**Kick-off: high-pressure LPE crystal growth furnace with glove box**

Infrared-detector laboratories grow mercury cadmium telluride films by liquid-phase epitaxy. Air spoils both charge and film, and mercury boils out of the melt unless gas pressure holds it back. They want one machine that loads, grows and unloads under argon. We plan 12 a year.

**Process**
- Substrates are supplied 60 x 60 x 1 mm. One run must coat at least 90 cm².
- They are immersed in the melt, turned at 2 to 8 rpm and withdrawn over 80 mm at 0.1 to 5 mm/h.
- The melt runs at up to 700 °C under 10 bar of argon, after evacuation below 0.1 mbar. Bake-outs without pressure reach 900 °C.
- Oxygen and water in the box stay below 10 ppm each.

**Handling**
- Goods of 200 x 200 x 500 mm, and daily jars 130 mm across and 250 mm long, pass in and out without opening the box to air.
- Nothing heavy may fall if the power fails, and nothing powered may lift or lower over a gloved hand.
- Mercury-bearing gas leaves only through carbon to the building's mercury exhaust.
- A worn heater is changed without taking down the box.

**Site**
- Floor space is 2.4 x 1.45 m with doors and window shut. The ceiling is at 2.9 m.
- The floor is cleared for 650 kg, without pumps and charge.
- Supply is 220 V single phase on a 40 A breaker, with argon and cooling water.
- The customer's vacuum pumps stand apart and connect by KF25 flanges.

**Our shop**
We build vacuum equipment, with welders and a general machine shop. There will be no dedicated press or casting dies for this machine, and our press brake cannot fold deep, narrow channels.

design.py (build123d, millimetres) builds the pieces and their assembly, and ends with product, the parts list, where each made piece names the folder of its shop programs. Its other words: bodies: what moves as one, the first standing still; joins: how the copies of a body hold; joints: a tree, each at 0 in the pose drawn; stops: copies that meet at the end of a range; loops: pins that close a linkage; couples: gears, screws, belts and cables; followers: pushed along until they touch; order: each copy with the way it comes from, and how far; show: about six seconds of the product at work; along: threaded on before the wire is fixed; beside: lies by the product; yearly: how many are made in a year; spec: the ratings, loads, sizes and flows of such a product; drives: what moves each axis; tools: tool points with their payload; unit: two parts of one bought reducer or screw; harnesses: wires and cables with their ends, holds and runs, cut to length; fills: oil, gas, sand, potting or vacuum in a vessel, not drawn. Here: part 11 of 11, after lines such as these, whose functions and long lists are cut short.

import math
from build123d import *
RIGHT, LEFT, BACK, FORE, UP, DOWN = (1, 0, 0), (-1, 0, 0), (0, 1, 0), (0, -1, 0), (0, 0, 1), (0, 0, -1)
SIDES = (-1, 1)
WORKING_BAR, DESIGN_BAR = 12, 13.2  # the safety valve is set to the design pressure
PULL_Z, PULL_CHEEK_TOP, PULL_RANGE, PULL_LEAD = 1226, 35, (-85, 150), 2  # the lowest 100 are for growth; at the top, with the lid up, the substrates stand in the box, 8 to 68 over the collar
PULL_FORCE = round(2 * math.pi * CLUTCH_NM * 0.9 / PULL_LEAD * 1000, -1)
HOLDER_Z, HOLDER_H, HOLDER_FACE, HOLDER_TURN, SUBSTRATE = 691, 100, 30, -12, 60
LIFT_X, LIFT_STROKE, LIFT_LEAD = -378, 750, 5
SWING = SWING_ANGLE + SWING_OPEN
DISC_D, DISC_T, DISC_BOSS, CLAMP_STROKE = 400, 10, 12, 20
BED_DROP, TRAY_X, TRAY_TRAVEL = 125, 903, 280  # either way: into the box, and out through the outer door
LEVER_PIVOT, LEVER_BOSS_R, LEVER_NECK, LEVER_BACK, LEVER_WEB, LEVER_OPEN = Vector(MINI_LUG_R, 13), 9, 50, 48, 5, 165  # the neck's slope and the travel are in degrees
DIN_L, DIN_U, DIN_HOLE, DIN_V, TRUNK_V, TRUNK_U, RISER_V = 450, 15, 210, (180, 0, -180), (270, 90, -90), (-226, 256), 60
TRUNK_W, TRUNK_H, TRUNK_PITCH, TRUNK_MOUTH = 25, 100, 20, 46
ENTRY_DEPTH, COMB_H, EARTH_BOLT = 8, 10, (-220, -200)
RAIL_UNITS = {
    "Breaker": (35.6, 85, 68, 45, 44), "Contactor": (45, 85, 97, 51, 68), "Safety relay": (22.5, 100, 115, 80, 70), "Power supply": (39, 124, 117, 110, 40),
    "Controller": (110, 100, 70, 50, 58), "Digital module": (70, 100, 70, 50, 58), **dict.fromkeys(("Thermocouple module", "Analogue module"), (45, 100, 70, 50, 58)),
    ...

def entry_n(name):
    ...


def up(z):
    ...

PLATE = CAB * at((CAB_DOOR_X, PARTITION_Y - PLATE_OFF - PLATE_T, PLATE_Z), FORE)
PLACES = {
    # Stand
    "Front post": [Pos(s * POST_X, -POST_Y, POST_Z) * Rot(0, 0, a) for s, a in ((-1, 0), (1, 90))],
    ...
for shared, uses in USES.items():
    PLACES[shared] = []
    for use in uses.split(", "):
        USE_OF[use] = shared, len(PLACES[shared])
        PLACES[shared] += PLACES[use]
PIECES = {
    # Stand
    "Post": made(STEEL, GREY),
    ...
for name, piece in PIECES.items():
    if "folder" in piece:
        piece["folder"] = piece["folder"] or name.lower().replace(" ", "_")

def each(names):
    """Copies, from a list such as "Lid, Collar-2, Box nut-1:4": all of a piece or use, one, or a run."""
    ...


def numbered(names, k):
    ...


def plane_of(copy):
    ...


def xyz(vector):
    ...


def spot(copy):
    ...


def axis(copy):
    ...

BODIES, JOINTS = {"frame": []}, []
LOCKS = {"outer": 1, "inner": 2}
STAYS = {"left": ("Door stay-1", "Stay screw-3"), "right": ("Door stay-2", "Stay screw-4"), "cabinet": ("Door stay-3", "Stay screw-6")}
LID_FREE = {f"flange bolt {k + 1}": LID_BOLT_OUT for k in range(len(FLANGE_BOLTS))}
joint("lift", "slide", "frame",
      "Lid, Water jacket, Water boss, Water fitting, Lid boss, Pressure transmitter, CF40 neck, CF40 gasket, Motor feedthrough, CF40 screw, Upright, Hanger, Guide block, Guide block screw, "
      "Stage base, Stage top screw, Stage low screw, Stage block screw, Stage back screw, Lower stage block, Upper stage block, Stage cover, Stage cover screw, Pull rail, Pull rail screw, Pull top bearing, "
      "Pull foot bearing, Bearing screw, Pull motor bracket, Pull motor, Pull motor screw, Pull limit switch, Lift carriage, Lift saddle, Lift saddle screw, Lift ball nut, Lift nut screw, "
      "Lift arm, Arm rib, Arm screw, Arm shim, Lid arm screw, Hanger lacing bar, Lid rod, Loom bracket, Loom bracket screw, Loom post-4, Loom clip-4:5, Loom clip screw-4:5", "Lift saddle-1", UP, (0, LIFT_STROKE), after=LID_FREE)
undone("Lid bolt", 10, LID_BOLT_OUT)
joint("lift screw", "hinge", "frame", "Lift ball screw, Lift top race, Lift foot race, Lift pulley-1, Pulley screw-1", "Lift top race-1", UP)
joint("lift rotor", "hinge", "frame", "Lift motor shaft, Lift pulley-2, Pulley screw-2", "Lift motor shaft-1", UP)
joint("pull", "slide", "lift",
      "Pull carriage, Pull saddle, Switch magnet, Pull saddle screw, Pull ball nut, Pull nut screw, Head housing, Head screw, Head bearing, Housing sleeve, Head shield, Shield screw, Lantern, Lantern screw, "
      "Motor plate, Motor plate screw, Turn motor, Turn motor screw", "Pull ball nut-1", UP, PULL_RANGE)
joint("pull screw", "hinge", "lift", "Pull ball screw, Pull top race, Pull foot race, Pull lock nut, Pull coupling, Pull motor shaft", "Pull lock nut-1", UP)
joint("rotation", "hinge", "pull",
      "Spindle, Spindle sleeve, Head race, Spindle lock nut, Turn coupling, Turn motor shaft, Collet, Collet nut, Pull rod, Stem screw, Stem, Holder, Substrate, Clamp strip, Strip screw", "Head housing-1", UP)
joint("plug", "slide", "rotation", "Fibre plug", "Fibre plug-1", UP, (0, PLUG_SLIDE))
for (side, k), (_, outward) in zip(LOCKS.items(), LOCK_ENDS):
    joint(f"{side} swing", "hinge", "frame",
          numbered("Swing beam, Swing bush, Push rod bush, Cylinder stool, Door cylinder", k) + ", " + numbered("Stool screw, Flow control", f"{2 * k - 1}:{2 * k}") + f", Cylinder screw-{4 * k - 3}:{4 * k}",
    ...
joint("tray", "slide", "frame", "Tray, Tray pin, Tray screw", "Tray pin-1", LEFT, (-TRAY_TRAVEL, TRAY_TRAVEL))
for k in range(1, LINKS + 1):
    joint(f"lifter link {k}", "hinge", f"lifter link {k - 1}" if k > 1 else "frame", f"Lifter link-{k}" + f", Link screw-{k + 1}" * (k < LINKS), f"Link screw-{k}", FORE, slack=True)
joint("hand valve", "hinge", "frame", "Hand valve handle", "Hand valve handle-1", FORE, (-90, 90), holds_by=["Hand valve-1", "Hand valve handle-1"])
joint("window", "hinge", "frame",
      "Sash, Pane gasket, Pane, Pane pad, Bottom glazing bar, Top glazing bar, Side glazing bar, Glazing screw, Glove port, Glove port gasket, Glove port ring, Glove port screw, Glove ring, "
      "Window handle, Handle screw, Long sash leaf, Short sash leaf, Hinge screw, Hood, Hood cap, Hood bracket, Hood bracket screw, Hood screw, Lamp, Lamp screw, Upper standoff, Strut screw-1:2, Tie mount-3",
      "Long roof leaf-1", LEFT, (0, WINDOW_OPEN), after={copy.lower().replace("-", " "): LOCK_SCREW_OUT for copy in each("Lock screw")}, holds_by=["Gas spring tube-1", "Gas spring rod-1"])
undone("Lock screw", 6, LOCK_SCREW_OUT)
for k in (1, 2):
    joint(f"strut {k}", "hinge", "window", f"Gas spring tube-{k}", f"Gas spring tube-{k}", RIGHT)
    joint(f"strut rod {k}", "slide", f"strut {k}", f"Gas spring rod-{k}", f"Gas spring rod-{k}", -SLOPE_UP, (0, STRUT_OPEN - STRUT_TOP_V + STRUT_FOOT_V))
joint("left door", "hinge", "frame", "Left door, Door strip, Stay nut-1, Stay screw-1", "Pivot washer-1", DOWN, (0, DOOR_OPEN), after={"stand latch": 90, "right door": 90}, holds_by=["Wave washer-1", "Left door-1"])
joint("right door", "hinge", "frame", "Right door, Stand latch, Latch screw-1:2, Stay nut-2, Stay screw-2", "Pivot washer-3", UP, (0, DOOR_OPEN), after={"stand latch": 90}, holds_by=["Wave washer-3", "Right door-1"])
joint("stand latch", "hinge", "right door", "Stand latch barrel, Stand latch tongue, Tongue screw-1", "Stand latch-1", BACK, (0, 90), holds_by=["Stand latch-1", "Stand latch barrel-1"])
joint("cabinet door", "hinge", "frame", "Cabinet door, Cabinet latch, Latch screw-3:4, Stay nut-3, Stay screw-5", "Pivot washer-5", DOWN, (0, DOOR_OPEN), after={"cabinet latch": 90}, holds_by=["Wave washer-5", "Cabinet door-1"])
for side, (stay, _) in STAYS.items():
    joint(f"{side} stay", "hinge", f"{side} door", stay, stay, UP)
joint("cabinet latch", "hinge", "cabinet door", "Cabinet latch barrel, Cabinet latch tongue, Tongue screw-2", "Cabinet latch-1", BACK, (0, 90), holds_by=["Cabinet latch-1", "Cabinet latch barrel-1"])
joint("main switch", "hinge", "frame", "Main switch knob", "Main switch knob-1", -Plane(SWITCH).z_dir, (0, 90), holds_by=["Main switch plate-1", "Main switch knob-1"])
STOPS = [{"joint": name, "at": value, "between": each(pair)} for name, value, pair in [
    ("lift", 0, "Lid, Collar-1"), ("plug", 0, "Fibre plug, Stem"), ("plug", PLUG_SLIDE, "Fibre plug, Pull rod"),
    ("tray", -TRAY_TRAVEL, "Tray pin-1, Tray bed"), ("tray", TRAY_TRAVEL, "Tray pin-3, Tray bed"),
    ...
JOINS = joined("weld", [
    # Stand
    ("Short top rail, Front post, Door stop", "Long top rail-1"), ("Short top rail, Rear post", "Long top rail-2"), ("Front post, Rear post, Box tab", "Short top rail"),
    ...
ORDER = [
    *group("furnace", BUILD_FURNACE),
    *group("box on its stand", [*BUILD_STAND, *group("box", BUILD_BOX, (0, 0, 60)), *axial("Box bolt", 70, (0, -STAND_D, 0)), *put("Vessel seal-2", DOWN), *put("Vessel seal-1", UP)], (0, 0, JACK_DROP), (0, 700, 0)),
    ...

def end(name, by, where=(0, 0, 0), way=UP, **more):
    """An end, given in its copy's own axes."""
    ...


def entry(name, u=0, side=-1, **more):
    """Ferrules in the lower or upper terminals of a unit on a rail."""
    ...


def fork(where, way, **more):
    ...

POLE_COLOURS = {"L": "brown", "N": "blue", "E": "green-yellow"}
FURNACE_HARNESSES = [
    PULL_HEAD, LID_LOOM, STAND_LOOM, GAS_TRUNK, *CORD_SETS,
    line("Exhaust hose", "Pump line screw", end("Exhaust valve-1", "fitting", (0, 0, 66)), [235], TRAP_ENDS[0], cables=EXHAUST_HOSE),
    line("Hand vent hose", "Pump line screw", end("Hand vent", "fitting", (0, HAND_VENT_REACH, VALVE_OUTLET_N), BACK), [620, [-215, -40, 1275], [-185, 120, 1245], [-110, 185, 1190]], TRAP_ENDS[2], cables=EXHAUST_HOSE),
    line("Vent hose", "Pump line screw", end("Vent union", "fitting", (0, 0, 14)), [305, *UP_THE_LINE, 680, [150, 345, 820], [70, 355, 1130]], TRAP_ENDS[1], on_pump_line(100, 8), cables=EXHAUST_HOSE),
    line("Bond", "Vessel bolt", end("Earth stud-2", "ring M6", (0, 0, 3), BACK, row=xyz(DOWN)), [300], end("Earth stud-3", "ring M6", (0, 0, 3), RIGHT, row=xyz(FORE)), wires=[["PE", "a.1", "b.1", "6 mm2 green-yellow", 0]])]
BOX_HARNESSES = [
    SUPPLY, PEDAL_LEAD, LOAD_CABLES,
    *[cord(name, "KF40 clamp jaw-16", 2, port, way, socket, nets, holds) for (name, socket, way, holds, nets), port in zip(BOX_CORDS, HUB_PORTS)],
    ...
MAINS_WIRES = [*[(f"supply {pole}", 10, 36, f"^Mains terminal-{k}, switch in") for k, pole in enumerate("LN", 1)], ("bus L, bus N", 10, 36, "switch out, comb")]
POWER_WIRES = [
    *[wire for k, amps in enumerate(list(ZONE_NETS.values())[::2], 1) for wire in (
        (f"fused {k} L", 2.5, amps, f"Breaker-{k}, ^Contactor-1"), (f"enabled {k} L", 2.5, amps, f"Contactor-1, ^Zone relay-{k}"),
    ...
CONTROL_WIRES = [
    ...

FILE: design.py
    ("outer door shut, inner door shut", 0.5, 0.02, "^Box interface, Controller"), ("pedal up", 0.5, 0.01, "^Terminal-14, Controller"), ("pedal down", 0.5, 0.01, "^Terminal-15, Controller"),
    ("pressure -", 0.5, 0.02, "^Drive interface, Analogue module"), ("argon set, argon flow, pump gauge signal", 0.5, 0.02, "^Gas interface, Analogue module"),
    ("box pressure -, oxygen signal, moisture signal, vacuum signal", 0.5, 0.02, "^Box interface, Analogue module")]
# Ends that aren't on a rail, each with its way from the top duct
OFF_RAIL = {"comb": (end("Comb busbar", "screw", (0, RAIL_UNITS["Breaker"][1] / 2 + COMB_H, entry_n("Breaker")), BACK, pitch=9), []),
            **{key: (end("Main switch body", "ferrule", (u, 0, -50), DOWN, pitch=12), [(x, -70, 700), (x, -180, 715)]) for key, u, x in (("switch in", -14, 1137), ("switch out", 14, 1165))},
            "stop": (end("Stop button", "screw", (0, 0, -40), DOWN, pitch=4), [(820, -70, 710), (820, -200, 730)])}


def dressed(start, finish, points, duct):
    """A run that is bent by hand through the points; rounding its corners leaves it a little slack."""
    length = sum((b - a).length for a, b in zip(points, points[1:]))
    return {"via": [start, round(length), *map(xyz, points[1:-1]), finish], "dressed": True, **({"in": f"Trunking-{duct}"} if duct else {})}


def ducted(name, riser, depth, colour, table, kind="mm2"):
    """Lays wires at one depth in the level ducts, which a riser joins, and leads each out by the slot nearest its terminal."""
    pins, wires, ends, drops = {}, [], {}, {}
    for nets, size, amps, chain in table:
        for net in nets.split(", "):
            stops = [f"{key}.{pins.setdefault(key, {}).setdefault(net, len(pins[key]) + 1)}" for key in chain.split(", ")]
            wires += [[net, a, b, f"{size} {kind} {POLE_COLOURS.get(net[-1], colour)}", amps] for a, b in zip(stops, stops[1:])]
    plate, riser_u, away = Plane(PLATE), TRUNK_U[riser], -SIDES[riser]
    for key, nets in pins.items():
        if key in OFF_RAIL:
            ends[key], way = OFF_RAIL[key]
        else:
            wide = RAIL_UNITS[key.lstrip("^").partition("-")[0]][0]
            shared = all(any(key in chain.split(", ") for *_, chain in other) for other in (POWER_WIRES, CONTROL_WIRES))
            ends[key], way = entry(key.lstrip("^"), -away * wide / 6 * shared, SIDES[key[0] == "^"], pitch=min(5, wide * (0.35 if shared else 0.7) / len(nets))), []
        u, v, n = plate.to_local_coords(Vector(ends[key]["at"]))
        duct = min(range(len(TRUNK_V)), key=lambda k: abs(TRUNK_V[k] - v))
        slot, out = DIN_U + (math.floor((u - DIN_U) / TRUNK_PITCH) + 0.5) * TRUNK_PITCH, math.copysign(1, v - TRUNK_V[duct])
        mouth = plate.from_local_coords((slot, TRUNK_V[duct] + out * TRUNK_W / 2, min(n, TRUNK_MOUTH)))
        last = [Vector(ends[key]["at"]) + Vector(ends[key]["out"]) * reach for reach in (16, 5)]
        drops.setdefault((duct, away * slot), []).append((key, [mouth, *map(Vector, way), *last]))
    root = plate.from_local_coords((riser_u, TRUNK_V[1], depth))
    holds, legs = {"riser": fork(root, UP)}, []
    for duct, v in enumerate(TRUNK_V):
        before, way = "riser", [root] + [plate.from_local_coords((riser_u, v, depth))] * (duct != 1)
        for k, place in enumerate(sorted(place for place in drops if place[0] == duct)):
            key, where = f"duct {duct + 1} fork {k + 1}", plate.from_local_coords((away * (place[1] - TRUNK_PITCH / 2), v, depth))
            holds[key] = fork(where, RIGHT)
            legs += [(before, key, [*way, where], 1 + (duct if k else len(TRUNK_V) + riser)), *[(key, terminal, [where, *points], None) for terminal, points in drops[place]]]
            before, way = key, [where]
    for key in list(holds):  # where only two legs meet, they are one run
        meeting = [leg for leg in legs if key in leg[:2]]
        if len(meeting) == 2:
            (start, back), (finish, on) = [(a, points[::-1]) if b == key else (b, points) for a, b, points, _ in meeting]
            legs = [leg for leg in legs if key not in leg[:2]] + [(start, finish, back[::-1] + on[1:], None)]
            del holds[key]
    return {"name": name, "after": each("Plate screw")[-1], "ends": ends, "holds": holds, "runs": [dressed(*leg) for leg in legs], "wires": wires}


CABINET_HARNESSES = [ducted("Mains wiring", 0, 32, "black", MAINS_WIRES, "mm2 PTFE"), ducted("Power wiring", 0, 17, "black", POWER_WIRES, "mm2 PTFE"), ducted("Control wiring", 1, 46, "violet", CONTROL_WIRES)]

LID_SHUT = dict.fromkeys(LID_FREE, 0)
product = {
    "name": "High-pressure LPE crystal growth furnace with glove box",
    "yearly": 12,
    "pieces": PIECES,

    "bodies": BODIES,
    "joins": JOINS,
    "joints": JOINTS,
    "stops": STOPS,
    "loops": [{"between": [f"strut rod {k}", "frame"], "at": spot(f"Gas spring rod-{k}"), "axis": xyz(RIGHT)} for k in (1, 2)] + [
        {"between": [f"{side} stay", "frame"], "type": "slot", "at": spot(pin), "axis": xyz(UP), "along": xyz(plane_of(stay).x_dir)} for side, (stay, pin) in STAYS.items()],
    "couples": [{"follows": f"{name.lower()} screw", "drive": name.lower(), "ratio": -360 / lead, "between": [f"{name} ball screw-1", f"{name} ball nut-1"], "unit": True}
                for name, lead in (("Lift", LIFT_LEAD), ("Pull", PULL_LEAD))]
               + [{"follows": "lift rotor", "drive": "lift screw", "between": each("Lift pulley-2, Lift pulley-1"), "belt": "Lift belt-1"}],
    "followers": [{"joint": "plug", "between": each("Fibre plug, End muffle-2"), "toward": -1}],
    "drives": [
        {"joint": "lift", "by": each("Lift motor, Lift motor shaft"), "rated": 680, "peak": 1350, "speed": 20, "brake": True},  # 0.62 N m running, belt 1:1 at 97%, lead 5 at 90%
        {"joint": "pull", "by": each("Pull motor, Pull motor shaft"), "rated": PULL_FORCE, "peak": PULL_FORCE, "speed": 0.8, "brake": False},  # where the clutch slips; it grows at 0.05 to 10 mm/h
        {"joint": "rotation", "by": each("Turn motor, Turn motor shaft"), "rated": 3, "peak": 4, "speed": 60, "brake": False},
        *[{"joint": f"{side} clamp", "by": each(numbered("Door cylinder, Door cylinder rod", k)), "rated": 1178, "peak": 1178, "speed": 30, "brake": False} for side, k in LOCKS.items()]],  # bore 50 at 6 bar
    "tools": [{"on": "Holder-1", "at": [0, 0, HOLDER_Z + HOLDER_H / 2], "payload_kg": 1}, {"on": "Tray-1", "at": spot("Tray-1"), "payload_kg": 5}],
    "fills": [{"in": copy, "of": "sand", "litres": litres} for copy, litres in zip(each("Purifier shell, Trap shell, Mercury trap shell"), (6.3, 1.5, 0.2))],
    # Supply: 220 V single phase, 36 A, from the building's 40 A breaker with a residual current trip, through the lower conduit elbow to the mains terminals, the main switch and the comb on the six breakers.
    # Breakers 1 to 3: contactor 1, a zone relay each, terminals 1 to 6, gland 4, the power feedthroughs, the heater terminals, windings of 1.8, 2.4 and 1.8 kW.
    # Breaker 4: contactor 2 to the blower (2 A), contactor 3 to the column heater (3 A). Breaker 5: the socket in the box. Breaker 6: the power supply.
    # Earth: the earth terminals grip their rail, which is screwed to the mounting plate; wires bond the plate to the cabinet, and the vessel to the stand.
    # 24 V 10 A through three fuses of 4 A, for logic, sensors and drives. Logic: controller and modules; the touch panel by the upper conduit elbow; valve island and gas block from the digital module.
    # Drive interface, gland 1, floor feedthrough: lift motor and brake, pressure transmitter, limit switches; through the lid, pull motor and turn motor.
    # Gas interface, gland 2, trolley's distributor: flow controller, four solenoid valves, pump gauge, door switch, water switch.
    # Box interface, box's distributor: both gas probes, box pressure, vacuum gauge, the antechamber's door switches, lamp, glove barrier.
    # Gland 3: three zone couples and the melt's to their module, each zone's second element to its limiter. Pedal gland: the pedals, to the controller.
    # The stop button and the door switch open the safety relay, which drops contactor 1 and the drives' 24 V; the lift's brake, which its driver feeds, then closes.
    # The glove barrier drops the lift's 24 V alone. Contactor 1's coil runs through the controller, the safety relay and all three limiters.
    "harnesses": FURNACE_HARNESSES + BOX_HARNESSES + CABINET_HARNESSES,
    "order": ORDER,
    "beside": each("Pedal"),
    "show": [
        {"light": True, "seconds": 0.2}, {"move": {"tray": -TRAY_TRAVEL, "outer lever": LEVER_OPEN}, "seconds": 0.4}, {"move": {"outer small door": 90}, "seconds": 0.3},
        {"move": {"tray": 0, "outer small door": 0}, "seconds": 0.4}, {"move": {"outer swing": SWING, "outer lever": 0}, "seconds": 0.6},
        {"move": {"outer clamp": CLAMP_STROKE, "tray": TRAY_TRAVEL, **LID_FREE}, "seconds": 0.6},
        {"move": {"lift": LIFT_STROKE, "pull": PULL_RANGE[1]}, "seconds": 1.2},
        {"move": {"rotation": 360, "tray": 0}, "seconds": 0.6},
        {"move": {"lift": 0, "pull": 0, "inner swing": SWING}, "seconds": 1.2}, {"move": {"inner clamp": CLAMP_STROKE, **LID_SHUT}, "seconds": 0.4},
        {"move": {"pull": PULL_RANGE[0], "rotation": 540}, "seconds": 0.6}, {"move": {"pull": 0, "rotation": 720}, "seconds": 0.5}],
    "spec": {"grams": 500000, "volts": 220, "watts": 8000, "bar": WORKING_BAR, "mbar": 0.01, "range_c": [20, 1100], "rpm": 10,
             "vacuum": each("Vessel shell, Vessel bottom, Lid, Lock tube, Mini tube"), "wetted": each("Crucible, Holder, Stem, Clamp strip"),
             "mates": [[copy, name, spot(copy), axis(copy)] for copies, name in (("KF40 stub-2:5", "KF40 flange"), ("KF25 stub-3:5", "KF25 flange"), ("Vent stub", "KF16 flange"), ("CF40 neck", "CF40 flange")) for copy in each(copies)],
             "flows": [{"of": "water", "bar": 4, "in": spot("Hose boss-1"), "out": spot("Hose boss-2"), "bore": 4},
                       {"of": "argon", "bar": WORKING_BAR, "in": spot("Argon union-1"), "out": xyz((PLACES["Gas inlet"][0] * up(10)).position), "bore": 4},
                       {"of": "argon", "bar": 0.05, "in": spot("KF40 stub-12"), "out": spot("KF40 stub-11"), "bore": 38},
                       {"of": "argon", "bar": 0.05, "in": spot("KF40 stub-14"), "out": spot("KF40 stub-13"), "bore": 38}],
             "hot": {**dict.fromkeys(each("End winding, Middle winding"), 1150), "Column heater-1": 300}, "loads": [{"in": copy, "bar": DESIGN_BAR} for copy in each("Vessel shell, Vessel bottom, Lid")]},
}
